Hi, the cleaning contractors we supply want a mobile robot that disinfects shopping centres, clinics and waiting rooms with UV-C light and a dry hydrogen peroxide mist, and that cleans the air as well. Their night crews have no technicians, so one person has to be able to fill it, change lamps and filters, and push it aside if it breaks down. Plan for 300 a year.

It needs at least 200 W of lamps, shining all round, from no higher than 0.55 m up to at least 1.3 m. It travels among people, so on the move the lamps must be out of harm's way and the whole thing no taller than 1.45 m. In plan it stays within 600 mm at all times, also while it gets ready to work. Keep it under 80 kg. It runs on 24 V, draws 400 W with everything on, and has to last 2.5 hours like that. It carries one litre of liquid and has to mist all of it in that time. For the air, 75 m³/h is what they ask.

Floors are level, dry or damp, with door strips up to 3 mm high. It should do at least 0.7 m/s and stop within 300 mm even on a damp floor. When staff push it by hand, what they hold must take 200 N. If anybody comes near, the lamps go out, even if the controller has hung. An emergency stop ends driving, light and mist. Nothing that moves may crush a hand, and I don't want to see any cables outside.

**Design reasoning**

**What the brief fixes**

Full, the robot may weigh about 71 kg, or 700 N. The hard pair is lamps up to 1.3 m and a travelling height of 1.45 m, with a mist outlet that should stand above the lamps, to spread all round. The load cases are a stop on a damp floor (friction 0.4), a caster climbing a 3 mm strip, and a 200 N push by hand.

**Getting tall and hiding nine lamps**

Standard 25 W T8 tubes, 437 mm long, set the grid. Nine give 225 W: six low down and three above.

| Choice | Options | Decision |
|---|---|---|
| Height | Fixed column: lamps to 1.3 m plus a head of about 0.32 m make 1.62 m | Too tall. The mast lifts 500 mm, and its tubes sink into the torso |
| Low lamps | Doors hinged at one edge: 152 mm wide, they reach about 350 mm from the middle | Outside the 300 mm radius. Drums turn about their own axes and sweep 248 mm |
| Lift | Toothed belt with a brake, or a screw | Tr12x3 screw: its lead angle of 5°, under the 6° or so of greased friction, holds the mast without a brake |
| Liquid | The whole litre in the head, or a low tank | Low tank. A pump keeps 0.3 litres in the head and empties it after the run |

Each drum has the white skin on one side, and a mirror with two tubes on the other. Three drums stand 120° apart, and the mast's tubes face between them. Light leaves from 471 to 908 mm and, above the shoulder, from 1,085 to 1,468 mm.

**Wheels that grip without carrying everything**

Two driven wheels of 170 mm stand on the middle line, with four casters ahead and behind. Bolted rigidly, a driven wheel would hang free over a dip, so both sit on trailing arms with 10 mm of travel each way. A spring gives 2.9 N/mm × 35 mm = 102 N. At the wheel that is 102 × 187/125 = 153 N, and with the unit's own weight about 190 N.

A cross bar joins the arms into one frame. The casters alone, 130 mm apart, resist 320 N × 0.065 m = 21 N m of roll. The frame adds 380 N × 0.185 m = 70 N m.

The pivot is only 38 mm above the floor and 125 mm ahead of the axle, so braking takes 38/125 = 0.3 of its force off the wheels. On a damp floor 0.4 × 380/(1 + 0.4 × 0.3) = 136 N remain. The spring brakes use 2 × 5 N m/0.085 m = 118 N of it, enough to slow 71 kg at 1.5 m/s².

**What each axis needs and has**

| Axis | Needs | Has |
|---|---|---|
| Wheel | A pair of casters over a 3 mm strip: up to 193 N × 0.54 = 104 N, or 4.4 N m a wheel for a moment | 5 N m rated, 12 peak; two 6203 bearings carry the wheel, so the reducer carries torque only |
| Lift | Mast, head and liquid, about 8 kg: 80 N | 30 W × 0.3 / 0.03 m/s = 300 N; two 15 mm rails with four carriages; two 608 bearings take the thrust |
| Flap | No weight to lift on an upright axis, only friction and the twist of its wires | 1 N m × 36/18, less losses: 1.9 N m at 30°/s |

The flaps' worm gears hold them, and a pin in each drum meets a hard stop at both ends of its half turn.

**Mist, air and a dry inside**

Nine mesh discs sit in the dome, each fed by a felt wick that a spring presses on. The crown is the filler cap. Past the full mark a standpipe leads liquid to a drip tray and on to the floor, clear of the electronics. Two air cleaners draw room air through a plasma module and three filters. The clean air fills the torso and leaves at its gaps, which keeps mist out.

**Pieces and processes at 300 a year**

| Pieces | Material | Process, and what it asks |
|---|---|---|
| Base and torso covers, shoulder, bowl, dome | ASA, 3 mm | Vacuum formed on one-sided tools; openings routed or drilled afterwards |
| Front panel, filter drawers | ASA | Injection moulded; drawer walls drafted |
| Crown, nozzles, wick holders, basin, baffle, drip tray | PP | Injection moulded; barbs need slides |
| Light ring | SAN | Injection moulded |
| Tank | HDPE | Rotationally moulded; rounded edges |
| Mast core, ribs, drum bodies | Aluminium 6063-T6 | Extruded with screw ports, sawn, tapped |
| Mirrors, lamp shelves, wire covers | Aluminium 5052-H32 | Laser cut, bent, polished |
| Deck, upper ring, backbone | Aluminium 6061-T6 | Laser cut; bearing seats and backbone ends machined |
| Mast carriage | Aluminium 5052-H32 | Bent from 10 mm plate, then milled square to 8 mm |
| Floor plate, skirt | Steel S235 | Laser cut; skirt rolled and welded on |
| Swing arms | Steel S355, 5 mm | Laser cut, one bend |
| Flap gears | Steel C45 | Turned, hobbed |
| Handle | Aluminium A356 | Sand cast; pads milled |
| Neck wiper | PTFE, 2 mm | Cut from sheet |

Bought in are the battery, drives, casters, rails, screw, lamps, ballasts, fans, sensors and safety relays.

**Cables that follow 500 mm of travel**

Two drag chains hang in loops of 48 mm radius, one for leads and one for hoses. A loop sinks by half the stroke and stays 25 mm above the deck. Drum wires pass through the hollow upper pivot and twist half a turn.

**Switching off without the controller**

Four presence radars have two contacts each. One chain blocks the lamp switches, and the other drops a relay in the ballasts' feeds. The stop button drops the contactor that feeds drives, lamps and mist. A safety edge round the neck cuts the mast's fall.

**Building and servicing it**

The axle frame, casters, battery and base electrics go on the floor plate. The torso is built on its own deck: lift, mast, air cleaners, liquid parts, drums, upper ring, covers. It then goes down on four pillars. Shells, handle, shoulder, front panel and head follow, and the drums' tubes go in last.

Tubes lock with a quarter turn. Filters sit in two drawers held by magnets. Four screws open the door to tank and pump.

**Check against the brief**

| Target | Verdict |
|---|---|
| 200 W, all round | Met: 225 W; each drum and each side of the mast shines over more than 150°, and 120° would do |
| Light from 0.55 to 1.3 m | Met at both ends: 0.47 to 1.47 m. Open for the gap of 177 mm between the rows: the buyer must say whether light from above and below it is enough |
| 1.45 m travelling, lamps out of harm's way | Met: 1.285 m, with the mast's lamps sunk and the drums' lamps turned in |
| Filling, lamps, filters and pushing aside by one person | To be tested with a crew; tubes and filters need no tools. Missed with a flat battery, which leaves the wheels locked |
| 600 mm in plan | Met: 502 × 523 mm, also while the drums turn |
| 80 kg | Estimated at 70 kg; to be weighed |
| 2.5 h at 400 W | Met by calculation: 1,280 Wh less a tenth in reserve gives 2.9 h when new. With under 87% of its capacity left the battery falls short; when to change it is to be worked out |
| One litre in 2.5 h | Rate to be tested: 44 g/h from each disc. Missed by about 50 ml, because the wicks end 1.4 mm above the basin's floor, which needs a sump under them |
| 75 m³/h of air | To be tested: about 43 m³/h a side expected |
| 0.7 m/s | Met: 90 rpm gives 0.80 m/s |
| 3 mm strips | To be tested both ways on a damp floor. The leading pair bears 0.55 of the casters' load. Forwards 0.55 × 320 × 0.54 = 95 N is needed, with 0.4 × 380/(1 − 0.4 × 0.3) = 173 N of grip. What backing takes off the driven wheels falls on the casters, so 0.55 × (320 + 0.3 × 104) × 0.54 = 104 N is needed there, with 136 N of grip. Springs for 150 N a wheel would leave 107 N of grip for 130 N. Missed by hand: it tips first |
| Stop in 300 mm | To be tested: 0.8²/(2 × 1.5) = 0.21 m, which leaves 0.1 s to react |
| 200 N by hand | Handle to be tested at its pads; 100 N × 0.22 m on a section of 20 × 25 gives its bow about 14 N/mm². The two lower halves that replace it need their own sum and test |
| Lamps out near people; emergency stop | Met by the wiring; to be proved on the first unit |
| No crushed hand | Missed: a drum's edge pushes with 1.9/0.078 = 24 N, 49 N at peak, and its worm keeps hold until it reverses. Each drum's gear needs a slipping clutch, so that a hand can push the drum back; its torque is to be worked out. Missed at the mast too: the head sinks to about 25 mm from the shoulder's rim, where a hand needs 100 mm, and the neck's edge doesn't feel it there. The head needs a safety edge of its own |
| No cables outside | Missed in the shoulder's well, where just under 30 mm of the neck edge's lead lie open and need a cover. Met elsewhere. With the drums turned out, short lamp wires would show beyond the lamp shelves; six covers of 1 mm sheet, screwed to the drums' ends, hide them within the drums' sweep |

**Tips at a strip, stands locked when flat**

The small footprint has a price. With the front casters blocked, the weight resists with 700 N × 0.151 m = 106 N m at most, and with less as the robot tilts, so 80 to 100 N on the handle tips it. It may be pushed on level floor only, not over the strips. Rollers just off the floor must catch it in front and behind, and the handle must come lower, in two halves that clear the rear drum and the tank's door: at 1.02 m, 200 N asks for 200 × 1.02/700 = 0.29 m of reach, with no room for tilt inside the 300 mm radius. Both sizes are to be worked out, with the bumpers, and tried over a strip. The brake release also needs some charge: with a flat battery the wheels stay locked. The brakes need hand levers, drawn by a grip at the handle that springs back.

Rollers, lower handle, brake levers, clutches, the head's safety edge, the lead's cover and the basin's sump aren't in the model that follows yet, and they hold up its release.

design.py (build123d, millimetres) builds the pieces and their assembly, and ends with product, the parts list, where each made piece names the folder of its shop programs. Its other words: bodies: what moves as one, the first standing still; joins: how the copies of a body hold; joints: a tree, each at 0 in the pose drawn; flexible: thin and springy; stops: copies that meet at the end of a range; couples: gears, screws, belts and cables; rolls: how it runs on the floor; springs: their two ends; cables: drawn only; order: each copy with the way it comes from, and how far; show: about six seconds of the product at work; along: threaded on before the wire is fixed; yearly: how many are made in a year; spec: the ratings, loads, sizes and flows of such a product; drives: what moves each axis; tools: tool points with their payload. Part 1 of 6:

FILE: design.py
"""UV-C and dry-mist disinfection robot: two driven wheels, a lifting mast with the mist head, and three turning lamp flaps."""

import math
from functools import cache

from build123d import *

# The front is -y. A bearing is an angle round the body from the front, toward +x.

ON_FLOOR = (Align.CENTER, Align.CENTER, Align.MIN)
HANGING = (Align.CENTER, Align.CENTER, Align.MAX)
FAR = 600  # longer than any cut has to reach
CLEAR = {2.2: 2.6, 3: 3.4, 4: 4.5, 5: 5.5, 6: 6.6, 8: 9}  # clearance holes by thread
PITCH = {3: 0.5, 4: 0.7, 5: 0.8, 6: 1, 8: 1.25, 10: 1.5}
EDGE_BREAK = 0.3  # on cut edges that a hand meets, where the piece is too large for the tumbler

# ---- Skin of the base
WALL = 3  # all formed covers
BASE_R, TORSO_R = 249, 203
BASE_Z, WAIST_Z = 55, 347  # lower and upper edge of the base shells
CREASE_Z, CREASE_W, CREASE_DEPTH = 185, 6, 1.2  # the line round the base
BASE_LINE = [(0, 30), (215, 30), (BASE_R, 64, 14), (BASE_R, CREASE_Z - CREASE_W / 2, 4), (BASE_R - CREASE_DEPTH, CREASE_Z, 0.8), (BASE_R, CREASE_Z + CREASE_W / 2, 4),
             (BASE_R, 237, 50), (TORSO_R, 320, 90), (TORSO_R, 380), (0, 380)]  # radius, height, rounding
SEAM, TRIM_PLAY = 0.4, 0.1  # gap between two covers; room for the scatter of a formed face
SLOT_Z, SLOT_H, SLOT_Y = 252, 27, -50  # lidar slot: lower edge, height, where it ends
HUMP_R, HUMP_AT = 160, (0, -78, 238)  # the swelling over the lidar is part of a ball
BAND_Z, BAND_H, BAND_T = 108, 35, 2
SHELL_BEARINGS, SHELL_SCREW_Z, BAND_HOLE = (-62, -22, 22, 62), BAND_Z + BAND_H / 2, 8.5  # black screws, sunk in the band, hold a base shell
STANDOFF_D, STANDOFF_L = 7.1, 20  # from the skirt to the shell
BUMPER_Z, BUMPER_H, BUMPER_T, BUMPER_ARC = 82, 22, 11, 110
SKIRT_R, SKIRT_T, SKIRT_Z = 228, 2, 22
BRAKE_BUTTON_Z = 208  # at the back; it frees the wheels for pushing

# ---- Skin of the torso
SHOULDER_Z, SHOULDER_RIM, SHOULDER_EDGE, SHOULDER_DRAFT = 1085, 12, 9, 1.2  # top, depth of its rim, rounding
COVER_TOP = SHOULDER_Z - SHOULDER_RIM - SEAM
BAY_Z, BAY_H, BAY_X = 690, 602, 120  # middle and height of a lamp bay; half width of the cover between two bays
FLAP_BEARINGS = (60, 180, 300)
AIR_BEARINGS, HANDED = (120, 240), {"Right cover": 1, "Left cover": -1}
HATCH_W, HATCH_H, HATCH_Z, HATCH_GRIP = 138, 60, 392, 4  # filter hatch: width, height, lower edge, gap above it
GRILLE_Z, GRILLE_R, GRILLE_PITCH, GRILLE_D = 532, 58, 6.2, 4.2
DOOR_X, DOOR_Z, DOOR_TOP, DOOR_GAP = 74, 618, 994, 1.5  # service opening in the right cover: half width, ends, gap round its door
DOOR_HALF = math.degrees(math.asin((DOOR_X - DOOR_GAP) / TORSO_R))
DOOR_TAB, DOOR_TAB_BEARING, DOOR_SCREW_IN = (16, 34, 6), 17.5, 9  # the tank passes between the tabs; a screw lies so far inside the opening
PANEL_W, PANEL_Z, PANEL_TOP, PANEL_FOOT = 211, 488, 1060, 84  # grey panel: width, ends, rounding of its foot
FLANK_AT, FLANK_LEAN = (104, -174), 28  # its flank meets the torso there, and leans in
PANEL_CORNER = 14
PANEL_ROWS = [(480, 197, 120, 36), (520, 209, 150, 18), (560, 214, 180, 6), (600, 217, 240, 1), (660, 219, 300, 0), (720, 221, 330, 0), (800, 224, 345, 0),
              (880, 227, 350, 0), (970, 232, 360, 0), (1090, 238, 370, 0)]  # height, reach, radius across, how far its flanks are drawn in
SLOPE, SLOPE_Y, KNEE_R = 31, -166, 30  # the white slope: lean from upright, where it would meet the top, rounding
STOP_Z, STOP_HOLE, STOP_SUNK = 1024, 48, 12
POWER_Z, BUTTON_HOLE = 900, 22.3
WINDOW_Z, WINDOW_W, WINDOW_H = 664, 17, 82
BEZEL_W, BEZEL_T = 5.5, 1.5  # the pale rim round the camera's window
PANEL_SCREW_UP, PANEL_SCREW_LOW = (93, 717), (81, 532)  # x and z
WELL_Z = 1042
WELL_LINE = [(0, WELL_Z), (128, WELL_Z, 5), (141, SHOULDER_Z + 8), (0, SHOULDER_Z + 8)]  # the well that takes the stowed head, with a finger's room round it
HANDLE_Z, HANDLE_H, HANDLE_W, HANDLE_R, HANDLE_Y = 1023, 25, 20, 229, 34  # the bow's outer radius, and its centre
HANDLE_TOE, HANDLE_HEEL, HANDLE_PAD_END = (214, 22), (233, 84), 76  # its end facet runs from toe to heel; y to which it lies on the cover
HANDLE_SCREW_X, HANDLE_SEAT, HANDLE_COUNTERBORE = (-68, -54), 207, 11  # across the side cover; reach of the counterbores' floors, and their size
HANDLE_PAD_R, HANDLE_WINDOW = TORSO_R + 0.6, (45, 17)  # its milled pads are clamped on metal, through a window in the cover

# ---- Skin of the mast and head
STROKE = 500
NECK_R, NECK_TOP, BOWL_Z = 82, 1481, 1487  # the neck ends in a cap, on which the bowl stands
HEAD_R, RING_Z, RING_H = 185, 1675, 22
BOWL_LINE = [(0, BOWL_Z), (NECK_R - 1, BOWL_Z, 5), (NECK_R + 0.5, 1563, 45), (HEAD_R - 0.5, 1656, 36), (HEAD_R + 1, 1720), (0, 1720)]
DOME_R, DOME_TOP, DOME_LAND = 275, 1768, 1760  # radius and summit of its ball; the flat under the crown
NOZZLE_BEARINGS = range(20, 360, 40)
NOZZLE_TILT, NOZZLE_D, NOZZLE_H, NOZZLE_HOLE = 28, 52, 7.5, 24
NOZZLE_BOSS_X, NOZZLE_BOSS_HOLE = 17, 5.5  # under each nozzle
NOZZLE_JETS, NOZZLE_JET_D = [(14.5, b) for b in range(0, 360, 36)], 3  # the blower's air leaves round each disc: radius and bearing
NOZZLE_AIR_Y, NOZZLE_AIR_D = 18, 8  # it passes the dome under each nozzle
DOME_SEAM, DOME_TAPE = 1, (3, 1.5)  # foam tape between light ring and dome: width, and thickness before it is squeezed
CROWN_R, CROWN_H, CROWN_GAP = 66, 24, 1
VENT_ROWS = [(96, 7), (104, 11), (112, 13), (120, 15), (128, 15), (136, 11)]  # holes in the bowl: radius, count
VENT_STEP, VENT_D, HUMP_VENT_D = 5.5, 3.5, 2.5  # degrees from hole to hole, and their size; that of the holes over the lidar


def sin(a): return math.sin(math.radians(a))
def cos(a): return math.cos(math.radians(a))
def tan(a): return math.tan(math.radians(a))
def polar(r, bearing): return (r * sin(bearing), -r * cos(bearing))
def pair(x, y=0): return [(-x, y), (x, y)]
def grid(w, h, x=0, y=0): return [(x + i * w / 2, y + k * h / 2) for i in (-1, 1) for k in (-1, 1)]
def round_about(points, bearings): return [(x * cos(b) - y * sin(b), x * sin(b) + y * cos(b)) for b in bearings for x, y in points]


# ---- Chassis
HALVES = (0, 180)  # the two base shells, and the two hubs with their motors, stand half a turn apart
# The casters stand at the front and back of the skirt, as far out as they can swivel; the driven wheels, on one rigid axle frame, steady it sideways.
CASTER_X, CASTER_Y, CASTER_D, CASTER_H, CASTER_TRAIL = 65, 169, 50, 75, 18
CASTER_PLATE, CASTER_PITCH = (60, 60, 2.5), (46, 46)
CASTER_PLACES = grid(2 * CASTER_X, 2 * CASTER_Y)
RISER_L, RISER_W, RISER_H = CASTER_PLATE[0], 16, 60  # solid bars, two over each caster
RISER_PLACES, RISER_HOLES = [p for at in CASTER_PLACES for p in grid(0, CASTER_PITCH[1], *at)[:2]], pair(CASTER_PITCH[0] / 2)
CHASSIS_Z, CHASSIS_T, CHASSIS_R = CASTER_H + RISER_H, 6, 243
CHASSIS_TOP = CHASSIS_Z + CHASSIS_T
WHEEL_SLOT, WHEEL_SLOT_X = (56, 166), 182
PILLAR_D, PILLARS = 16, pair(104, -92) + pair(152, 108)
BATTERY, BATTERY_Y = (230, 182, 175), 13  # 25.6 V, 50 Ah
BATTERY_SOCKET, BATTERY_SOCKET_AT = (12, 40, 36), (-43, 234)  # shrouded, on its left flank; y and z
TRAY_T, TRAY_SCREWS = 1.5, pair(72, 113)  # unplugged, and with clamps, computer and contact block off, it slides out at the back
CLAMP_T, CLAMP_W, CLAMP_X, CLAMP_PITCH, CLAMP_PAD_X = 2, 36, 131, 18, 99
CLAMP_H = TRAY_T + BATTERY[2] + 2.4  # its pad of 3 is squeezed by a fifth
CLAMP_SCREWS = grid(2 * CLAMP_X, CLAMP_PITCH, 0, BATTERY_Y)
COMPUTER, COMPUTER_AT, COMPUTER_PITCH = (160, 50, 140), (0, 146), (176, 26)
DRIVER, DRIVER_AT, DRIVER_PITCH = (84, 66, 34), (98, -148), (96, 20)
CONTACTOR, CONTACTOR_AT, CONTACTOR_PITCH = (40, 40, 46), (0, -176), (52, 0)
POWER_BOARD, POWER_BOARD_AT, POWER_BOARD_PITCH = (104, 70), (-100, -148), (96, 62)
CONTACT_BLOCK, CONTACT_AT, CONTACT_PITCH = (90, 44, 40), (0, 216), (102, 0)
CONTACT_Z, CONTACT_WINDOW, CONTACT_POLES = 164, (84, 26), pair(22)
CLIFF_BEARINGS, CLIFF_Z = (9, 28, 60, 161, -9, -28, -60, -161), 46  # ahead of every wheel, and behind the rear casters
CLIFF, CLIFF_AIM = (14, 14, 10), 60  # it hangs wholly under the shell's edge, and looks so steeply down
EDGE_PLUG, EDGE_PLUG_BEARINGS, EDGE_PLUG_Z = (12, 30, 8), (-80, -100), 104  # on the skirt, in the open as soon as a shell is drawn off
RIM_LEAD_R, RIM_LEADS = 234.5, CLIFF_BEARINGS + EDGE_PLUG_BEARINGS  # leads of the cliff sensors and bumpers rise there
RIM_HOLE, RIM_NOTCH = 8.5, 6  # a lead is laid in from the rim, with its plug on
LEAD_HOLE, BUMPER_LEAD_X, DRAIN_WAY = 6.5, 60, (133, 98)
MOTOR_WAYS, MOTOR_WAY_D = pair(24, -92), 16
LUG_L, LUG_W, LUG_H, LUG_SCREW = 34, 16, 10, 28  # cover lug; its screw lies so far in from the cover
LOW_LUGS, HIGH_LUGS = ([t + k * b for t in (0, *AIR_BEARINGS) for k in (-1, 1)] for b in (27, 33))  # the low ones are screwed from under the deck
WASHER_T = {4: 0.8, 5: 1, 6: 1.6}  # ISO 7089
CLINCH_HOLE = 5.4  # for a self-clinching nut M4
DOWEL_D, DOWEL_L, DOWEL_PRESS, DOWEL_SLIP = 4, 12, 3.98, 4.03  # ISO 2338, and its reamed holes
SPACER_M5_D = 8  # a stainless round spacer for M5

# ---- Drive unit, the right one. A cross bar makes one frame of both arms, which resists rolling; its pivot is low, so that braking takes little load off the wheels
WHEEL_D, WHEEL_W, TRACK = 170, 40, 370
AXLE_Z = WHEEL_D / 2
ARM_X, ARM_T, ARM_BOSS_R, ARM_BEND = 157, 5, 42, 7.5  # inner face of the swing arm
ARM_L, PIVOT_Z, PIVOT_D, PIVOT_L = 125, 38, 12, 35  # from the axle forward to the pivot, and its height; a shoulder screw ISO 7379 12 x 35
BAR, BAR_AT, BAR_PITCH = 30, (-68, 57), 18  # square cross bar: side, y and z, and its four screws at each end
BUSH_D, BUSH_L, BUSH_FLANGE = 14, 12, 1.5
BLOCK_L, BLOCK_W, BLOCK_LOW = PIVOT_L - 2 * BUSH_FLANGE - 0.2, 26, 13
BLOCK_X, BLOCK_Y, BLOCK_PITCH = ARM_X - PIVOT_L / 2, -100, 18  # it leans back to its screws, which stand clear of the wheel driver
SPRING_AT, SEAT_Z, SEAT_W = (134, 62), 68, 34  # the spring stands on a tab of the arm
SPRING_D, SPRING_WIRE, SPRING_COILS, SPRING_FREE = 24, 2.2, 8, 102  # 2.9 N/mm: 190 N on each driven wheel, the rest on the casters
SPRING_L = CHASSIS_Z - SEAT_Z
ROD_D, ROD_L, BUFFER_D, BUFFER_GAP = 8, 100, 17, 16  # shoulder screw ISO 7379 8 x 100
SWING = 4.7  # degrees each way, about 10 mm at the wheel
MOTOR_PCD, MOTOR_SHAFT, MOTOR_SHAFT_L, MOTOR_KEY = 70, 10, 32.5, 3
WHEEL_BEARING = (17, 40, 12)  # 6203
BEARING_GAP, HUB_SPIGOT, HUB_FLANGE = 6, 46, 6
HUB_L = 2 * WHEEL_BEARING[2] + BEARING_GAP  # over both bearings
WHEEL_PCD, WHEEL_PILOT, WHEEL_WEB = 44, 24, 4
WHEEL_SEAT = TRACK / 2 + WHEEL_W / 2 - WHEEL_WEB - ARM_X - ARM_T  # from the arm's outer face

# ---- Behind the mouth of the lidar slot
LIDAR_Y, LIDAR_HEAD, LIDAR_PITCH = -198, 50, 48
SLOT_T, SLOT_ROOF_T, SLOT_WALL_T = 2, 3, 1.5
SLOT_WALL = [(-210, -55), (-58, -168), (58, -168), (210, -55)]
SLOT_POSTS = pair(50, -158) + pair(178, -64)
SLOT_TABS, SLOT_TAB_W = (-30, 30), 12
CHEEK_LINE = [(24.5, -186), (46, -169.65), (57, -169.65)]  # the pale cheek on each side of the lidar; its foot is bonded to the wall
DUST_SENSOR, DUST_AT, DUST_PITCH = (46, 22, 30), (0, -192), (58, 0)

# ---- Frame of the torso
PLATE_T, DECK_TOP, UPPER_Z = 6, 350, 1031
DECK_Z, UPPER_TOP = DECK_TOP - PLATE_T, UPPER_Z + PLATE_T
DECK_R, UPPER_R, NECK_HOLE = TORSO_R - WALL - 0.5, 197, 2 * NECK_R + 6
FRAME_H = UPPER_Z - DECK_TOP
POST_W, POST_D, POST_Y, POST_CORE = 40, 20, -98, 10  # T-slot profile 20 x 40, slot 6
POST_FACE = POST_Y - POST_D / 2
POST_SCREWS = round_about(pair(POST_CORE, POST_Y), AIR_BEARINGS)
LOOM_WAY, LOOM_WAY_D = (0, -174), 38
WELL_SCREWS, WIPER_R = [polar(98, b) for b in FLAP_BEARINGS], 106
NECK_EDGE, NECK_EDGE_BEARING = (8, 12), 35  # safety edge round the mast, on the well's floor: width and height; where its lead leaves
NECK_EDGE_WAY, RING_WAY_D = polar(116, NECK_EDGE_BEARING), 15  # where its lead goes down, and the hole for it in the upper ring
RELEASE_HOLE = 12  # through it a hexagon key reaches the lead screw
WIPER_T = WELL_Z - WALL - UPPER_TOP
HANDLE_BLOCK_X, HANDLE_BLOCK_Y, HANDLE_BLOCK_H = (-77, -37), -149, 2 * (UPPER_Z - HANDLE_Z)
HANDLE_SPOT_D, HANDLE_SPOT_Y, HANDLE_THREAD_L = 10, -189, 16  # spot faces in the block's curved face, from which the threads for the handle start
HANDLE_BLOCK_SCREWS = [(HANDLE_BLOCK_X[0] + 8, HANDLE_BLOCK_Y - 8), (HANDLE_BLOCK_X[1] - 8, HANDLE_BLOCK_Y - 8)]
RING_UNIT_R, RING_UNIT_PITCH = 184, (36, 0)  # on the upper ring
RADAR, RADAR_BEARINGS = (24, 10, 26), (45, 135, 225, 315)  # each sees 120 degrees through the covers
LAMP_TERMINAL, LAMP_TERMINAL_BEARINGS = (24, 10, 14), (75, 165, 285)
SMALL_BEARING = (8, 22, 7)  # 608
HOUSING_D, HOUSING_PITCH, HOUSING_FLANGE, HOUSING_LIP, SHAFT_WAY = 48, 38, 3, 4, 18
BEARING_SUNK = 2  # each bearing stands so deep in a bored seat of its plate, which locates it and its housing

# ---- Lift
BACKBONE_W, BACKBONE_T, BACKBONE_Y = 124, 10, -132  # y of the face that carries the rails
BACKBONE_FACE = BACKBONE_Y - BACKBONE_T
BACKBONE_SCREWS, BACKBONE_DOWELS = (pair(x, BACKBONE_Y - BACKBONE_T / 2) for x in (55, 40))
DOWEL_PROUD, RAIL_PIN_PROUD = 5, 3
RAIL_X, RAIL_Z, RAIL_L, RAIL_PITCH, RAIL_H = 42, 374, 640, 60, 28  # profile rail 15
RAIL_HOLES = [RAIL_Z + 20 + RAIL_PITCH * i for i in range(11)]
RAIL_PINS = [(RAIL_X - 7.5 - DOWEL_D / 2, RAIL_Z + z) for z in (50, RAIL_L / 2, RAIL_L - 50)]  # the right rail lies against them; the carriage sets the left one
SLIDER_Z, SLIDER_PITCH = (910, 974), 26
CARRIAGE_Y, CARRIAGE_T, CARRIAGE_W, CARRIAGE_Z = BACKBONE_Y + RAIL_H, 8, 118, 878  # it bears a push of 200 N on the raised head
CARRIAGE_STOCK = 10  # the plate that it is bent from; its outer faces are then milled square
SCREW_Y, SCREW_D, SCREW_LEAD = -118, 12, 3  # Tr12x3
NUT_Z, NUT_D, NUT_PITCH, NUT_BLOCK = 892, 18, 30, (44, 27, 24)
NUT_BLOCK_SCREWS = pair(15, NUT_Z + NUT_BLOCK[2] - 6)
LIFT_MOTOR_Z, LIFT_MOTOR_PCD, BRACKET_T = 291, 35, 3
LIFT_BRACKET_SCREWS = pair(41, SCREW_Y)
LOW_BUFFERS, HIGH_BUFFERS = pair(45, CARRIAGE_Y + CARRIAGE_T / 2), pair(48, -78)
HALL_L, HALL_GAP, HALL_PITCH = 50, 2, 1  # barrel M8 x 1, IEC 60947-5-2
LIFT_HALL_X, LIFT_HALL_Z = 15, NUT_Z + 18
OVERRUN, RELEASE_KEY = 4, 4  # from the top switch to the buffers; the socket in the screw's upper end, for winding by hand
CONVERTER, CONVERTER_Z, CONVERTER_PITCH = (70, 56, 30), 470, (50, 68)
RELAY, RELAY_Z, RELAY_PITCH = (76, 70, 23), 572, (50, 82)
CAMERA_BACK, CAMERA_PITCH = -185.5, 45  # the panel slides on past its nose
STOP_PLUG_AT = (46, 935)  # on the backbone, in the open until the panel goes on
CAMERA_BRACKET_SCREWS = [(-28, WINDOW_Z + k * 20) for k in (-1, 1)]
PANEL_BRACKET_SCREWS = pair(22, PANEL_SCREW_UP[1])
MOTION_BOARD, MOTION_BOARD_Z, MOTION_BOARD_PITCH = (96, 156), 808, (60, 146)
BOARD_T, BOARD_LIFT, SHEET = 1.6, 8, 2

# ---- Lamp flap, about its own axis and with its tubes turned out
FLAP_R, FLAP_W, FLAP_H, FLAP_END_T = 170, 152, 594, 4
FLAP_SWEEP, FLAP_END_Y = 78, -29
FLAP_Z = BAY_Z - FLAP_H / 2
FLAP_WALL, FLAP_PAD, MIRROR_T = 1.8, (6, 4.4), 1  # the wall is thicker behind the shelves' screws
MIRROR_LINE = [(-73, -11.5), (-40, 8), (40, 8), (73, -11.5)]  # its back
FLAP_PORTS = pair(70, 13.2) + [(0, 27)]
TUBE_D, TUBE_L, PIN_PITCH = 26, 437.4, 12.7  # T8 with G13 caps, the longest of IEC 60081
TUBE_PLAY = 1  # between a tube and its upper holder
HOLDER_D, HOLDER_H, HOLDER_X, HOLDER_SPOUT = 30, 11.8, 11, 9  # its screw is HOLDER_X to one side, the spout for its lead as far to the other
HOLDER_SPAN = round(TUBE_L + TUBE_PLAY + 2 * HOLDER_H)  # between the faces that carry a tube's two holders
FLAP_TUBES = pair(22, -12)
SHELF_T, SHELF_Z = 1.5, BAY_Z - HOLDER_SPAN / 2  # the face under the lower holders
SHELF_SCREWS, FLAP_LEAD_Z, FLAP_LEAD_D = pair(14, SHELF_Z - 16), SHELF_Z - 42, 8.5
WIRE_COVER, WIRE_COVER_SCREWS = (40, -17.3, 5.5, 28), pair(22, -24.5)  # between a flap's end and its shelf: half width, front, back, half width of the foot
SPINDLE_PITCH, SPINDLE_FLANGE, SPINDLE_L, SPINDLE_BORE = 22, 4, 69, 6
MODULE, PINION_TEETH, GEAR_TEETH, GEAR_W, GEAR_HUB = 1.5, 18, 36, 9, 8
GEAR_TOP, GEAR_CENTRES = DECK_Z - 2.5, MODULE * (PINION_TEETH + GEAR_TEETH) / 2
WORM_HOLES, WORM_SHAFT, WORM_PILOT = grid(33, 18, -8.5), 6, 10  # about the gearmotor's shaft
FLAP_HALL_X = 45
FLAP_STOP_X, FLAP_STOP_H, FLAP_STOP_D = 60, 35, 8.5  # each stop is the head of a cap screw on a spacer: place, the spacer's height, the head's size
FLAP_PIN = (FLAP_STOP_X, 0)  # under the drum: it swings through the torso, from the stop for open to the stop for shut

# ---- Air cleaner and the plates above it, as if at the front
# Room air comes in at the grille, passes plasma module and filters, and keeps the torso under clean air that flows out at neck, bays and base.
DUCT_W, DUCT_FRONT, DUCT_TOP, DUCT_COVER_T, DUCT_LEAD_Z = 132, -160, 599, 1, 459
DUCT_LIP_Y, FAN_FLANGE_X = -186, 46  # it reaches forward over the filters
SAMPLE_AT = (-59.5, -135)  # a thin tube takes unfiltered air from the duct's top to a sensor
FAN, FAN_T, FAN_PITCH = 120, 25, 105
FAN_SCREWS, COLLAR_Y = grid(FAN_PITCH, FAN_PITCH, 0, GRILLE_Z), DUCT_FRONT - DUCT_COVER_T - FAN_T - 1
DUCT_SCREWS = [(POST_CORE, HATCH_Z + 18), (-POST_CORE, DUCT_TOP - 22)]
PLASMA, PLASMA_Y, PLASMA_SCREW_Y = (DUCT_W - 2 * SHEET, 42, 20), -134, (-14, 14)  # it lies across the duct
DRAWER_W, DRAWER_H, DRAWER_BACK, DRAWER_FLOOR = 124, 50, -114, 2.5
DRAWER_FILLET, DRAWER_CORNER = 1.2, 3.4  # inside corners have half the wall, the outside ones a wall more
FILTER, FILTER_T = (118, 64), {"Carbon filter": 10, "Electrostatic filter": 25, "Photocatalyst filter": 10}  # about 43 m3/h a side, at 1.6 m/s
DRAWER_MAGNET, DRAWER_SEAL, SIDE_SEAL = (-POST_CORE, HATCH_Z + 18), (120, 8, 6), (74, 8, 4)  # foam all round the drawer's rim, squeezed by a third
FILTER_Y = DRAWER_BACK - 2.8 - FILTER[1] / 2
GEAR_PLATE, GEAR_PLATE_Z, GEAR_PLATE_T = (132, 380), 815, 6
GEAR_PLATE_FACE = POST_FACE - GEAR_PLATE_T
BALLAST, BALLAST_Z, BALLAST_X, BALLAST_PITCH = (38, 200, 32), 880, (-43, 0, 43), (0, 214)
PROBE, PROBE_Z, PROBE_PITCH = (50, 40, 26), 690, (62, 0)
LAMP_RELAY, LAMP_RELAY_AT, LAMP_RELAY_PITCH = (40, 34, 40), (30, 738), (52, 0)
BALLAST_PLATE_SCREWS, PLATE_WAY, PLATE_WAY_D = [(POST_CORE, 640), (-POST_CORE, 745)], (-46, 738), 26  # the leads pass there to the drag chain
TANK, TANK_WALL, TANK_NECK, TANK_STRAP_Z = (96, 68, 204), 3, 34, 740
TANK_FULL = 188  # 1 litre; the level sensor stands there
TANK_GROOVE = (24.2, 4)  # for the strap
DRIP_TRAY, DRIP_WALL, DRAIN_AT = (108, 78, 22), 2, (76, -14.5)  # a hose leads from its nose to the floor
DRIP_Y = POST_FACE - 0.5 - DRIP_TRAY[1] / 2
TANK_Z = DUCT_TOP + DRIP_WALL
TANK_STRAP_SCREWS = pair(59, TANK_STRAP_Z)
PUMP, PUMP_AT, PUMP_PITCH = (44, 44, 58), (22, 908), (56, 0)
VALVE, VALVE_AT, VALVE_PITCH, BARB_H = (30, 24, 46), (22, 972), (42, 0), 40
LIQUID_PLATE_SCREWS, OVERFLOW_WAY = [(POST_CORE, 845), (-POST_CORE, 993)], (46, 845)
BARB_D, PUMP_BARB, VALVE_BARB = 5, 30, 22  # for a hose of 6 x 4; how far the barbs reach from the middle
SPIGOT_L, BARB_L, BARB_RIDGE, DRAIN_BARB_D = 14, 5, 0.4, 7  # moulded barbs under the basin and the drip tray; overflow and drain are hoses of 8 x 6
CHAIN_D, CHAIN_W, CHAIN_INSIDE, CHAIN_L = 15, 26, (10, 20), 440  # drag chain: height and width of a link, the room in it, and the length of its 22 links
CHAIN_END_L, CHAIN_END_T, CHAIN_END_SCREWS = 20, 1.5, pair(4)  # its end brackets
LOOP_AT, LOOP_END_Z, LOOP_R, LOOP_TURN = (45, -89), 710, 48, 42  # a chain's fixed end, behind its plate; the radius of its loop, and how far this is turned toward the mast
HANGER_T, HANGER_H, HANGER_BEND, HANGER_SCREW_X, HANGER_PITCH = 3, 24, 4, 28, (0, 12)  # the bent plate that takes the fixed end

# ---- Mast
FOOT_Z, FOOT_R, MAST_WAY = NECK_TOP - HOLDER_SPAN, NECK_R - 2, 36  # upper face of the carriage; the way for leads and hose
FOOT_UNDER, BOWL_WAY = FOOT_Z - CARRIAGE_T, 112  # the bowl drops over the wired lamp holders
ANCHOR, ANCHOR_W, ANCHOR_SCREW = (25, 60, 5), 16, 17  # the angle that takes a chain's moving end, its width, and where its screw lies
ANCHOR_END, MAST_RUN_R = ANCHOR[1] - CHAIN_END_L / 2, 8  # that end lies so far under the carriage; what it carries climbs the mast so far from the middle
MAST_L = NECK_TOP - FOOT_Z
MAST_BEARINGS, RIB_BEARINGS = (0, *AIR_BEARINGS), FLAP_BEARINGS
MAST_TUBE_R, TROUGH = 46, [(14, -30), (36, -53)]  # a tube slides clear of its holders inside the wiper; half of a mirror trough
CORE_WALL, RIB_WALL, RIB_HALF = 1.8, 1.5, 15  # half the angle of a rib's outer face
CORE_PORT_R, RIB_PORT_R = 52, 63
CORE_PORTS, RIB_PORTS = ([polar(r, b) for b in RIB_BEARINGS] for r in (CORE_PORT_R, RIB_PORT_R))
MAST_PORTS = CORE_PORTS + RIB_PORTS
MAST_HOLDER_HOLES = round_about(pair(HOLDER_X, -MAST_TUBE_R), MAST_BEARINGS)
GUARD_Z, GUARD_X, GUARD_Y, GUARD_WIRE = (1148, 1360), 42, (-49, -68), 2
GUARD_HOLE, GUARD_PINCH, GUARD_FREE = 2.1, 0.15, 2  # a guard is a spring clip: its legs are bent 2 degrees further than they sit

# ---- Inside the head
HEAD_POSTS, HEAD_POST_L, HEAD_STUD = [polar(66, b) for b in MAST_BEARINGS], 130, 10
HEAD_WASHER_D, BOWL_HOLE = 15, 8.5  # each post stands on a metal spacer in the bowl's floor, and its wide washer holds the bowl
HEAD_PLATE_Z, HEAD_PLATE_T, HEAD_PLATE_R = BOWL_Z + WALL + WASHER_T[5] + HEAD_POST_L, 4, 138
HEAD_PLATE_TOP = HEAD_PLATE_Z + HEAD_PLATE_T
HEAD_WAY_D, HEAD_LEAD_WAYS, PLATE_SEAL_T = 11.5, pair(92, 14), 6  # the plate is sealed to the bowl and has grommets only, so that the blower's air must leave at the nozzles
BASIN_POSTS, BASIN_POST_L = [polar(128, b) for b in range(0, 360, 60)], 60
BASIN_Z, BASIN_R, BASIN_FLANGE_R, BASIN_DEPTH, PP_WALL = HEAD_PLATE_TOP + BASIN_POST_L, 118, 136, 38, 2.5
BAFFLE_Z, FUNNEL_R, FILLER_HOLE, FUNNEL_HOLE, PLUG_D = BASIN_Z + PP_WALL, 43, 56, 51, 46
GASKET_R, GASKET_T, GASKET_SEAT = (117.2, 121.2), 3, 2  # sponge ring in a step of the basin's rim, squeezed by a third
BAFFLE_RIM, OVERFLOW_X, OVERFLOW_LEVEL = 14, 34, 28  # the standpipe runs at 1.1 litres, 10 under the rim
DOME_SCREWS = [polar(34, b) for b in MAST_BEARINGS]
PIEZO_D, PIEZO_T, WICK_D, WICK_L = 20, 2.5, 8, 97  # the disc's rubber rim is squeezed from 3 to PIEZO_T
WICK_SPRING_D, WICK_SPRING_WIRE, WICK_SPRING_COILS, WICK_SPRING_L, WICK_SPRING_FREE = 10.2, 0.6, 6, 13, 18  # it presses the wick on the mesh with 1 N, and follows it for 4 mm
PROBES = {"Level probe": (160, 8), "Full probe": (120, 22)}  # bearing and level: one keeps 0.3 litres in the basin, the other sounds a warning at 0.9
PROBE_PLACES = [polar(62, b) for b, _ in PROBES.values()]
MIST_BOARD, MIST_BOARD_AT, MIST_BOARD_PITCH = (100, 66), (0, 74), (92, 58)
SOCKET, SOCKET_R, SOCKET_PITCH = (24, 12, 16), 128, 16  # on the head plate's rim, where a hand reaches them beside the basin
SOCKET_BEARINGS = {"right discs": 96, "probe": 150, "light": -150, "left discs": -96}
BLOWER, BLOWER_T, BLOWER_AT, BLOWER_PITCH = 50, 15, (-55, -72), 40
SPEAKER, SPEAKER_AT, SPEAKER_PITCH = 40, (55, -72), 32

# ---- The plugs on the boards; those at the sides stand along y
PLUGS = {"Power board": {"torso": (35, 23), "battery": (6, 24), "charge": (-22, 24), "computer": (-45, 12), "contactor": (30, -24), "drives": (2, -24), "coil": (46, -8),
                         "release": (-46, -12), "front edge": (-37, -30), "rear edge": (-28, -30)},
         "Motion board": {"flap 3": (-42, -48), "left air": (-42, -27), "loom": (-41, 0), "radar": (-42, 24), "liquid": (-42, 46), "flap 1": (42, -48), "flap 2": (42, -27), "right air": (42, -6),
                          "probe": (42, 12), "mast": (41, 28), "lamps": (41, 48), "lift": (-8, -71), "dust": (-8, -59), "converter": (20, -59), "safety": (16, -71), "panel": (0, 71),
                          "neck edge": (11, 72), "lamp relay": (-14, 72)},
         "Mist board": {"loom": (0, -27), "right discs": (-24, -27), "left discs": (24, -27), "probe": (-45, 8), "speaker": (-45, -8), "light": (45, 8), "blower": (45, -8)}}


# ======== Sketches and features that several pieces use

def outline(corners, inset=0):
    """A face through corners (x, y) or (x, y, rounding), made smaller all round by inset."""
    if sum(a[0] * b[1] - b[0] * a[1] for a, b in zip(corners, [*corners[1:], corners[0]])) < 0:
        corners = corners[::-1]
    with BuildSketch() as face:
        Polygon(*[c[:2] for c in corners], align=None)
        for x, y, r in (c for c in corners if len(c) > 2):
            fillet(face.vertices().sort_by_distance((x, y, 0))[0], r)
        if inset:
            offset(amount=-inset, kind=Kind.INTERSECTION)
    return face.sketch


def mirrored(corners):
    """The whole of an outline of which corners are the right half."""
    right = [c for c in corners if c[0]]
    return right + [(-c[0], *c[1:]) for c in reversed(right)]


def spun(corners, inset=0):
    """The solid of revolution about z of corners (radius, height, rounding); with inset, the room inside a wall of that thickness."""
    with BuildPart() as body:
        with BuildSketch(Plane.XZ):
            add(outline(mirrored(corners), inset) if inset else outline(corners))
            if inset:
                split(bisect_by=Plane.YZ)
        revolve(axis=Axis.Z)
    return body.part


def bore(places, d, depth=None):
    """Holes of diameter d at places: right through, or depth deep from each place along its -z."""
    with Locations(*places):
        Cylinder(d / 2, depth or 2 * FAR, align=HANGING if depth else Align.CENTER, mode=Mode.SUBTRACT)


def keep_between(low, high):
    with Locations((0, 0, low)):
        Box(FAR, FAR, high - low, align=ON_FLOOR, mode=Mode.INTERSECT)


def facing(at, normal, x=None):
    """A place whose z is normal."""
    return Plane(at, x_dir=x, z_dir=normal).location


def holes(points, d):
    """Round holes in the sketch that is being drawn."""
    with Locations(*points):
        Circle(d / 2, mode=Mode.SUBTRACT)


def feet(pitch, at=(0, 0)):
    """The two or four screws of a unit whose holes lie pitch apart."""
    return sorted(set(grid(*pitch, *at)))


def strip(points, thickness, radius):
    """The section of a bent sheet whose middle runs through points, with that inside radius."""
    with BuildSketch() as section:
        with BuildLine():
            FilletPolyline(*points, radius=radius + thickness / 2)
        trace(line_width=thickness)
    return section.sketch


def ring(bore_d, outer_d, low, high):
    return spun([(bore_d / 2, low), (outer_d / 2, low), (outer_d / 2, high), (bore_d / 2, high)])


def forward(x, y, z):
    """A place whose z points to the front, with x to the right and y up."""
    return facing((x, y, z), (0, -1, 0), (1, 0, 0))


def outboard(x, y=0, z=AXLE_Z):
    """A place whose z points along +x, with x to the rear and y up."""
    return facing((x, y, z), (1, 0, 0), (0, 1, 0))


OVER = Rot(0, 180, 0)  # turns a piece on its head


# ======== Covers. A formed cover is its body less the same body one wall smaller, which is also its forming tool.

@cache
def base_body(inset, hump):
    with BuildPart() as body:
        add(spun(BASE_LINE, inset))
        if hump:
            with Locations(Location(HUMP_AT, (0, 0, 90))):
                Sphere(HUMP_R - inset)
    return body.part


SHELL_SCREWS = [Rot(0, 0, b) * forward(0, -BASE_R, SHELL_SCREW_Z) for b in SHELL_BEARINGS]


def base_half(hump):
    with BuildPart() as shell:
        add(base_body(0, hump))
        add(base_body(WALL, hump), mode=Mode.SUBTRACT)
        keep_between(BASE_Z, WAIST_Z)
        split(bisect_by=Plane.XZ.offset(SEAM / 2))
        with BuildSketch(Plane.XZ):  # the bumper's lead
            with Locations((BUMPER_LEAD_X, BUMPER_Z)):
                Circle(RIM_HOLE / 2)
        extrude(amount=FAR, mode=Mode.SUBTRACT)
        bore([at * Pos(0, 0, 2) for at in SHELL_SCREWS], CLEAR[4], 8)
    return shell.part


def hump_holes():
    return [((i - (n - 1) / 2) * 12, SLOT_Z + SLOT_H + 10 + 9 * row) for row, n in enumerate((7, 6, 5)) for i in range(n)]


def make_front_base_shell():
    with BuildPart() as shell:
        add(base_half(True))
        with Locations((0, SLOT_Y, SLOT_Z)):
            Box(FAR, FAR, SLOT_H, align=(Align.CENTER, Align.MAX, Align.MIN), mode=Mode.SUBTRACT)
        with BuildSketch(Plane.XZ):
            with Locations(*hump_holes()):
                Circle(HUMP_VENT_D / 2)
        extrude(amount=FAR, mode=Mode.SUBTRACT)
    return shell.part


def contact_window():
    """For the charging contacts."""
    with BuildSketch() as window:
        with Locations((0, CONTACT_Z)):
            RectangleRounded(*CONTACT_WINDOW, 4.2)
    return window.sketch


def make_rear_base_shell():
    with BuildPart() as shell:
        add(base_half(False))
        with BuildSketch(Plane.XZ):
            add(contact_window())
            with Locations((0, BRAKE_BUTTON_Z)):
                Circle(BUTTON_HOLE / 2)
        extrude(amount=FAR, mode=Mode.SUBTRACT)
    return shell.part


@cache
def make_base_band():
    with BuildPart() as band:
        with BuildSketch(Plane.YZ):
            with Locations((-BASE_R - BAND_T / 2, BAND_Z + BAND_H / 2)):
                Rectangle(BAND_T, BAND_H)
        revolve(axis=Axis.Z, revolution_arc=89.9)
        mirror(about=Plane.YZ)
        bore([at * Pos(0, 0, 4) for at in SHELL_SCREWS], BAND_HOLE, 8)
    return band.part


@cache
def make_bumper():
    half = [(BUMPER_H / 2, 0), (BUMPER_H / 2 - 1, BUMPER_T, 7)]
    at = forward(0, -BASE_R, BUMPER_Z) * Rot(0, 0, 90)
    straight = BUMPER_ARC / 2 - math.degrees(BUMPER_H / 2 / BASE_R)
    with BuildPart() as bumper:
        with BuildSketch(Plane(at * Plane.XZ.location)):
            add(outline(mirrored(half)))
        revolve(axis=Axis.Z, revolution_arc=straight)
        end = Rot(0, 0, straight) * at
        with BuildSketch(Plane(end * Plane.XZ.location)):  # its round end
            add(outline([(0, 0), *half, (0, BUMPER_T)]))
        revolve(axis=end.z_axis.reverse(), revolution_arc=180)
        mirror(about=Plane.YZ)
    return bumper.part


COVER_EDGE_Y = -TORSO_R * cos(60) - SEAM / 2


def bay_notches():
    with BuildSketch() as notches:
        with Locations(*pair(BAY_X + 50, BAY_Z)):
            RectangleRounded(100, BAY_H, 4.2)
    return notches.sketch


@cache
def torso_third():
    with BuildPart() as cover:
        with BuildSketch(Plane.XY.offset(WAIST_Z + SEAM)):
            Circle(TORSO_R)
            Circle(TORSO_R - WALL, mode=Mode.SUBTRACT)
        extrude(amount=COVER_TOP - WAIST_Z - SEAM)
        split(bisect_by=Plane.XZ.offset(-COVER_EDGE_Y))
        with BuildSketch(Plane.XZ):
            add(bay_notches())
        extrude(amount=FAR, mode=Mode.SUBTRACT)
    return cover.part


def front_opening_line():
    """Behind the grey panel. At the top its edge follows the rim of the shoulder's slope."""
    rim_z = lambda x: SHOULDER_Z - (math.sqrt(TORSO_R ** 2 - x ** 2) + SLOPE_Y) / tan(SLOPE) - (SHOULDER_RIM + SEAM) / sin(SLOPE)
    return [(62, 575, 20), (62, 680, 8), (96, 695, 8), (96, rim_z(96) - 1.5, 4), (125, COVER_TOP - 2.2, 25), (150, COVER_TOP + 1), (150, COVER_TOP + 20)]


def make_front_cover():
    with BuildPart() as cover:
        add(torso_third())
        with BuildSketch(Plane.XZ):
            add(outline(mirrored(front_opening_line())))
        extrude(amount=FAR, mode=Mode.SUBTRACT)
        bore(on_panel(*PANEL_SCREW_LOW), CLEAR[4], 20)
    return cover.part


def grille_holes():
    n = int(GRILLE_R // GRILLE_PITCH)
    spots = [((i + k % 2 / 2) * GRILLE_PITCH, k * GRILLE_PITCH * sin(60)) for k in range(-n - 1, n + 2) for i in range(-n - 1, n + 1)]
    return [(x, GRILLE_Z + z) for x, z in spots if math.hypot(x, z) < GRILLE_R - GRILLE_D / 2]


def hatch_opening():
    with BuildSketch() as opening:
        with Locations((0, HATCH_Z - 1)):
            RectangleRounded(HATCH_W + 4, HATCH_H + 1 + HATCH_GRIP, 4.2, align=(Align.CENTER, Align.MIN))
    return opening.sketch


def handle_window(k=1):
    """The handle hides it."""
    with BuildSketch() as window:
        with Locations((k * sum(HANDLE_BLOCK_X) / 2, HANDLE_Z)):
            RectangleRounded(*HANDLE_WINDOW, 4.2)
    return window.sketch


def door_opening():
    with BuildSketch() as opening:
        with Locations((0, DOOR_Z)):
            RectangleRounded(2 * DOOR_X, DOOR_TOP - DOOR_Z, 4.2, align=(Align.CENTER, Align.MIN))
    return opening.sketch


def air_side_cover(k):
    with BuildPart() as cover:
        add(torso_third())
        with BuildSketch(Plane.XZ):
            add(hatch_opening())
            with Locations(*grille_holes()):
                Circle(GRILLE_D / 2)
            add(handle_window(k))
            if k == HANDED["Right cover"]:
                add(door_opening())
        extrude(amount=FAR, mode=Mode.SUBTRACT)
    return cover.part


def make_right_cover():
    return air_side_cover(HANDED["Right cover"])


def make_left_cover():
    return air_side_cover(HANDED["Left cover"])


DOOR_SCREWS = [Rot(0, 0, k * DOOR_TAB_BEARING) * forward(0, -TORSO_R, z) * Rot(0, 0, turn) for z, turn in ((DOOR_Z + DOOR_SCREW_IN, 0), (DOOR_TOP - DOOR_SCREW_IN, 180)) for k in (-1, 1)]


def make_service_door():
    """Four screws bare the pump, the valve and their hoses, and the tank lifts out through it.."""
    with BuildPart() as door:
        with BuildSketch(Plane.YZ):
            with Locations((-TORSO_R, DOOR_Z + DOOR_GAP)):
                Rectangle(WALL, DOOR_TOP - DOOR_Z - 2 * DOOR_GAP, align=Align.MIN)
        revolve(axis=Axis.Z, revolution_arc=DOOR_HALF)
        mirror(about=Plane.YZ)
        bore([at * Pos(0, 0, 2) for at in DOOR_SCREWS], CLEAR[4], 8)
    return door.part


@cache
def make_door_tab():
    """Bonded inside the cover."""
    with BuildPart() as tab:
        with BuildSketch():
            with Locations((0, DOOR_TAB[0] / 2 - 1)):
                RectangleRounded(*DOOR_TAB[:2], 3, align=(Align.CENTER, Align.MAX))
            holes([(0, 0)], 4)
        extrude(amount=DOOR_TAB[2])
    return tab.part


def nose_section(reach, radius, narrower, inset):
    flank = lambda y: FLANK_AT[0] - narrower + tan(FLANK_LEAN) * (y - FLANK_AT[1]) - inset / cos(FLANK_LEAN)
    with BuildSketch() as section:
        add(outline(mirrored([(flank(-140), -140), (flank(-250), -250)])))
        with Locations((0, radius - reach)):
            Circle(radius - inset, mode=Mode.INTERSECT)
        fillet(section.vertices().sort_by(Axis.Y)[:2], PANEL_CORNER - inset)
    return section.sketch


@cache
def panel_body(inset):
    with BuildPart() as body:
        for z, *row in PANEL_ROWS:
            with BuildSketch(Plane.XY.offset(z)):
                add(nose_section(*row, inset))
        loft()
        with Locations((0, 0, PANEL_ROWS[0][0] - 10)):  # the flange, which lies on the front cover
            Cylinder(TORSO_R + TRIM_PLAY + WALL - inset, PANEL_ROWS[-1][0] - PANEL_ROWS[0][0] + 20, rotation=(0, 0, 90), align=ON_FLOOR)
    return body.part


@cache
def on_panel(x, z):
    """The places on the grey panel's face at -x and x (one if x is 0); their z points out."""
    hits = [min(panel_body(0).find_intersection_points(Axis((side, 0, z), (0, -1, 0))), key=lambda hit: hit[0].Y) for side in sorted({-x, x})]
    return [facing(point, normal) for point, normal in hits]


def panel_outline():
    with BuildSketch() as face:
        with Locations((0, PANEL_Z)):
            Rectangle(PANEL_W, PANEL_TOP - PANEL_Z, align=(Align.CENTER, Align.MIN))
        fillet(face.vertices().group_by(Axis.Y)[0], PANEL_FOOT)
    return face.sketch


def camera_window():
    with BuildSketch() as window:
        with Locations((0, WINDOW_Z)):
            SlotOverall(WINDOW_H, WINDOW_W, rotation=90)
    return window.sketch


def make_camera_bezel():
    with BuildPart() as bezel:
        with BuildSketch():
            SlotOverall(WINDOW_H + 2 * BEZEL_W, WINDOW_W + 2 * BEZEL_W, rotation=90)
            SlotOverall(WINDOW_H, WINDOW_W, rotation=90, mode=Mode.SUBTRACT)
        extrude(amount=BEZEL_T)
    return bezel.part


def on_slope(z, depth=0):
    """The place on the white slope at height z, depth under its face; its z points out."""
    y = SLOPE_Y - (SHOULDER_Z - z) * tan(SLOPE)
    return facing((0, y, z), (0, -cos(SLOPE), sin(SLOPE)), (1, 0, 0)) * Pos(0, 0, -depth)


def panel_moulding():
    with BuildPart() as panel:
        with BuildSketch(Plane.XZ.offset(150)):
            add(panel_outline())
            add(camera_window(), mode=Mode.SUBTRACT)
        extrude(amount=150)
        add(panel_body(0), mode=Mode.INTERSECT)
        add(panel_body(WALL), mode=Mode.SUBTRACT)
        split(bisect_by=Plane(on_slope(STOP_Z, SHOULDER_RIM + SEAM)), keep=Keep.BOTTOM)
    return panel.part


def make_front_panel():
    with BuildPart() as panel:
        add(panel_moulding())
        bore([at * Pos(0, 0, 2) for at in on_panel(0, POWER_Z)], BUTTON_HOLE, 8)
        bore([at * Pos(0, 0, 2) for at in on_panel(*PANEL_SCREW_UP) + on_panel(*PANEL_SCREW_LOW)], CLEAR[4], 8)
    return panel.part


def shoulder_plan(inset):
    with BuildSketch() as plan:
        Circle(TORSO_R - inset)
        add(nose_section(PANEL_ROWS[-2][1] - 2, PANEL_ROWS[-2][2], 1, inset))
        fillet([v for v in plan.vertices() if v.Y < 0 and abs(math.hypot(v.X, v.Y) - TORSO_R + inset) < 0.01], 10 + inset)
    return plan.sketch


@cache
def under_slope(inset):
    """All that lies under the shoulder's top and slope, by inset."""
    drop = 190
    with BuildPart() as body:
        with BuildSketch(Plane.YZ):
            add(outline([(SLOPE_Y - drop * tan(SLOPE), SHOULDER_Z - drop), (260, SHOULDER_Z - drop), (260, SHOULDER_Z), (SLOPE_Y, SHOULDER_Z, KNEE_R)], inset))
        extrude(amount=250, both=True)
    return body.part


@cache
def shoulder_body(inset):
    with BuildPart() as body:
        with BuildSketch(Plane.XY.offset(SHOULDER_Z - 160)):
            add(shoulder_plan(inset - (160 - SHOULDER_RIM) * tan(SHOULDER_DRAFT)))
        extrude(amount=170, taper=SHOULDER_DRAFT)
        add(under_slope(inset), mode=Mode.INTERSECT)
        tops = [f for f in body.faces() if f.normal_at().Z > 0.1]
        fillet([e for f in tops for e in f.edges() if sum(e in g.edges() for g in tops) == 1], SHOULDER_EDGE - inset)
        if inset:  # the tool's table, on which the rim ends
            add(under_slope(SHOULDER_RIM))
        add(spun(WELL_LINE, -inset), mode=Mode.SUBTRACT)
        fillet(body.faces().filter_by(Axis.Z).sort_by(Axis.Z)[-1].inner_wires()[0].edges(), 12 - inset)
    return body.part

def make_shoulder_cover():
    with BuildPart() as cover:
        add(shoulder_body(0))
        add(shoulder_body(WALL), mode=Mode.SUBTRACT)
        bore([(0, 0, SHOULDER_Z)], NECK_HOLE, 60)
        bore([(*p, SHOULDER_Z) for p in WELL_SCREWS], CLEAR[4], 60)
        bore([(*NECK_EDGE_WAY, SHOULDER_Z)], RIM_HOLE, 60)
        bore([(0, SCREW_Y, SHOULDER_Z)], RELEASE_HOLE, 60)
        bore([on_slope(STOP_Z, -5)], STOP_HOLE, 10)
    return cover.part


def handle_plan():
    with BuildSketch() as plan:
        with Locations((0, HANDLE_Y)):
            Circle(HANDLE_R)
        add(outline(mirrored([(*HANDLE_TOE, 6), HANDLE_HEEL, (HANDLE_HEEL[0], FAR)])), mode=Mode.INTERSECT)
        with BuildSketch(mode=Mode.SUBTRACT):  # room for the hand
            with Locations((0, HANDLE_Y)):
                Circle(HANDLE_R - HANDLE_W)
            with Locations((0, HANDLE_PAD_END)):
                Rectangle(FAR, FAR, align=(Align.CENTER, Align.MIN), mode=Mode.INTERSECT)
        Circle(HANDLE_PAD_R - 2.5, mode=Mode.SUBTRACT)  # with stock for milling the pads
        fillet([v for v in plan.vertices() if abs(v.Y - HANDLE_PAD_END) < 0.01 and abs(v.X) > TORSO_R - 10], 6)
    return plan.sketch


@cache
def handle_casting():
    with BuildPart() as handle:
        with BuildSketch(Plane.XY.offset(HANDLE_Z)):
            add(handle_plan())
        extrude(amount=HANDLE_H / 2, taper=1.5)
        mirror(about=Plane.XY.offset(HANDLE_Z))
        rims = handle.edges().group_by(Axis.Z)[-1] + handle.edges().group_by(Axis.Z)[0]
        fillet([e for e in rims if math.hypot((e @ 0.5).X, (e @ 0.5).Y) > TORSO_R], 3)
    return handle.part


HANDLE_SCREWS = [Rot(0, 0, b) * facing((side * x, -HANDLE_SEAT, HANDLE_Z), (0, -1, 0)) for b, side in zip(AIR_BEARINGS, HANDED.values()) for x in HANDLE_SCREW_X]


def make_handle():
    """The edges of its pads and the mouths of its counterbores are broken."""
    with BuildPart() as handle:
        add(handle_casting())
        split(bisect_by=Plane.YZ, keep=Keep.BOTTOM)
        bore([(0, 0, HANDLE_Z)], 2 * HANDLE_PAD_R)
        chamfer(handle.edges(Select.NEW), EDGE_BREAK)
        bore([at * Pos(0, 0, 40) * Rot(0, 0, 270) for at in HANDLE_SCREWS[2:]], HANDLE_COUNTERBORE, 40)
        chamfer(handle.edges(Select.NEW), EDGE_BREAK)
        bore(HANDLE_SCREWS[2:], CLEAR[6], 25)
        mirror(about=Plane.YZ)
    return handle.part


@cache
def bowl_body(inset):
    return spun(BOWL_LINE, inset)


def vent_holes():
    return [polar(r, (i - (n - 1) / 2) * VENT_STEP) for r, n in VENT_ROWS for i in range(n)]


def make_head_bowl():
    with BuildPart() as bowl:
        add(bowl_body(0))
        add(bowl_body(WALL), mode=Mode.SUBTRACT)
        keep_between(BOWL_Z - 1, RING_Z - TRIM_PLAY)
        bore([(*p, RING_Z) for p in vent_holes()], VENT_D, RING_Z - BOWL_Z - 20)
        bore([(*p, RING_Z) for p in RIB_PORTS + HEAD_POSTS], BOWL_HOLE, FAR)  # clear of the screws in the mast's cap, and of the posts' spacers
        bore([(0, 0, RING_Z)], BOWL_WAY, FAR)
    return bowl.part


@cache
def dome_body(inset):
    with BuildPart() as body:
        with BuildSketch(Plane.XZ):
            with Locations((0, DOME_TOP - DOME_R)):
                Circle(DOME_R - inset)
            add(outline([(0, RING_Z), (HEAD_R + 1 - inset, RING_Z), (HEAD_R - 3 - inset, DOME_LAND - inset), (0, DOME_LAND - inset)]), mode=Mode.INTERSECT)
        revolve(axis=Axis.Z)
        fillet(body.edges().filter_by(GeomType.CIRCLE).filter_by(lambda e: e.is_closed).sort_by(Axis.Z)[1], 9 - inset)
    return body.part


NOZZLES = [Pos(0, 0, DOME_TOP - DOME_R) * Rot(0, 0, b) * Rot(NOZZLE_TILT, 0, 0) * Pos(0, 0, DOME_R) for b in NOZZLE_BEARINGS]
NOZZLE_BOSSES = [at * Pos(x, y) for at in NOZZLES for x, y in pair(NOZZLE_BOSS_X)]
NOZZLE_AIR_WAYS = [at * Pos(0, k * NOZZLE_AIR_Y) for at in NOZZLES for k in (-1, 1)]


def make_head_dome():
    with BuildPart() as dome:
        add(dome_body(0))
        add(dome_body(WALL), mode=Mode.SUBTRACT)
        keep_between(RING_Z + RING_H + DOME_SEAM, DOME_TOP)
        chamfer(dome.faces().sort_by(Axis.Z)[0].outer_wire().edges(), 0.3)
        bore([at * Pos(0, 0, 2) for at in NOZZLES], NOZZLE_HOLE, 10)
        bore([at * Pos(0, 0, 2) for at in NOZZLE_BOSSES], NOZZLE_BOSS_HOLE, 10)
        bore([at * Pos(0, 0, 2) for at in NOZZLE_AIR_WAYS], NOZZLE_AIR_D, 10)
        bore([(0, 0, DOME_TOP)], FILLER_HOLE, 20)  # under the crown
        bore([(*p, DOME_TOP) for p in DOME_SCREWS], CLEAR[3], 20)
    return dome.part


@cache
def make_cover_lug():
    """Bonded inside a cover. Its hole is the pilot for a tapping screw of 4.2.."""
    with BuildPart() as lug:
        with BuildSketch():
            add(outline(mirrored([(LUG_W / 2, 0, 2), (LUG_W / 2, LUG_L, 5)])))
        extrude(amount=LUG_H, taper=0.5)
        with BuildSketch(Plane.XY.offset(LUG_H)):
            with Locations((0, 2.2)):
                RectangleRounded(LUG_W - 4.4, LUG_L - 4.4, 2.8, align=(Align.CENTER, Align.MIN))
        extrude(amount=2.2 - LUG_H, taper=1, mode=Mode.SUBTRACT)
        with Locations((0, LUG_SCREW, 0)):
            Cone(4.3, 4.1, LUG_H, align=ON_FLOOR)
        bore([(0, LUG_SCREW, 0)], CLEAR[3])
    return lug.part


def make_stop_cup():
    r = STOP_HOLE / 2 - 0.1
    return spun([(BUTTON_HOLE / 2, -STOP_SUNK - 2.5), (r - 0.5, -STOP_SUNK - 2.5), (r, -STOP_SUNK - 2), (r, 0), (r + 3, 0), (r + 3, 0.5), (r + 2, 1.5),
                 (r - 1, 1.5), (r - 2, 0.5), (r - 2, -STOP_SUNK), (BUTTON_HOLE / 2, -STOP_SUNK)])


@cache
def make_handle_block():
    with BuildPart() as block:
        with BuildSketch():
            Circle(HANDLE_PAD_R)
            with Locations((HANDLE_BLOCK_X[0], HANDLE_BLOCK_Y)):
                Rectangle(HANDLE_BLOCK_X[1] - HANDLE_BLOCK_X[0], TORSO_R, align=(Align.MIN, Align.MAX), mode=Mode.INTERSECT)
            holes(HANDLE_BLOCK_SCREWS, 5)
        extrude(amount=HANDLE_BLOCK_H / 2, both=True)
        bore([forward(x, -TORSO_R, 0) for x in HANDLE_SCREW_X], HANDLE_SPOT_D, TORSO_R + HANDLE_SPOT_Y)
        bore([forward(x, HANDLE_SPOT_Y, 0) for x in HANDLE_SCREW_X], 6, HANDLE_THREAD_L)
    return block.part
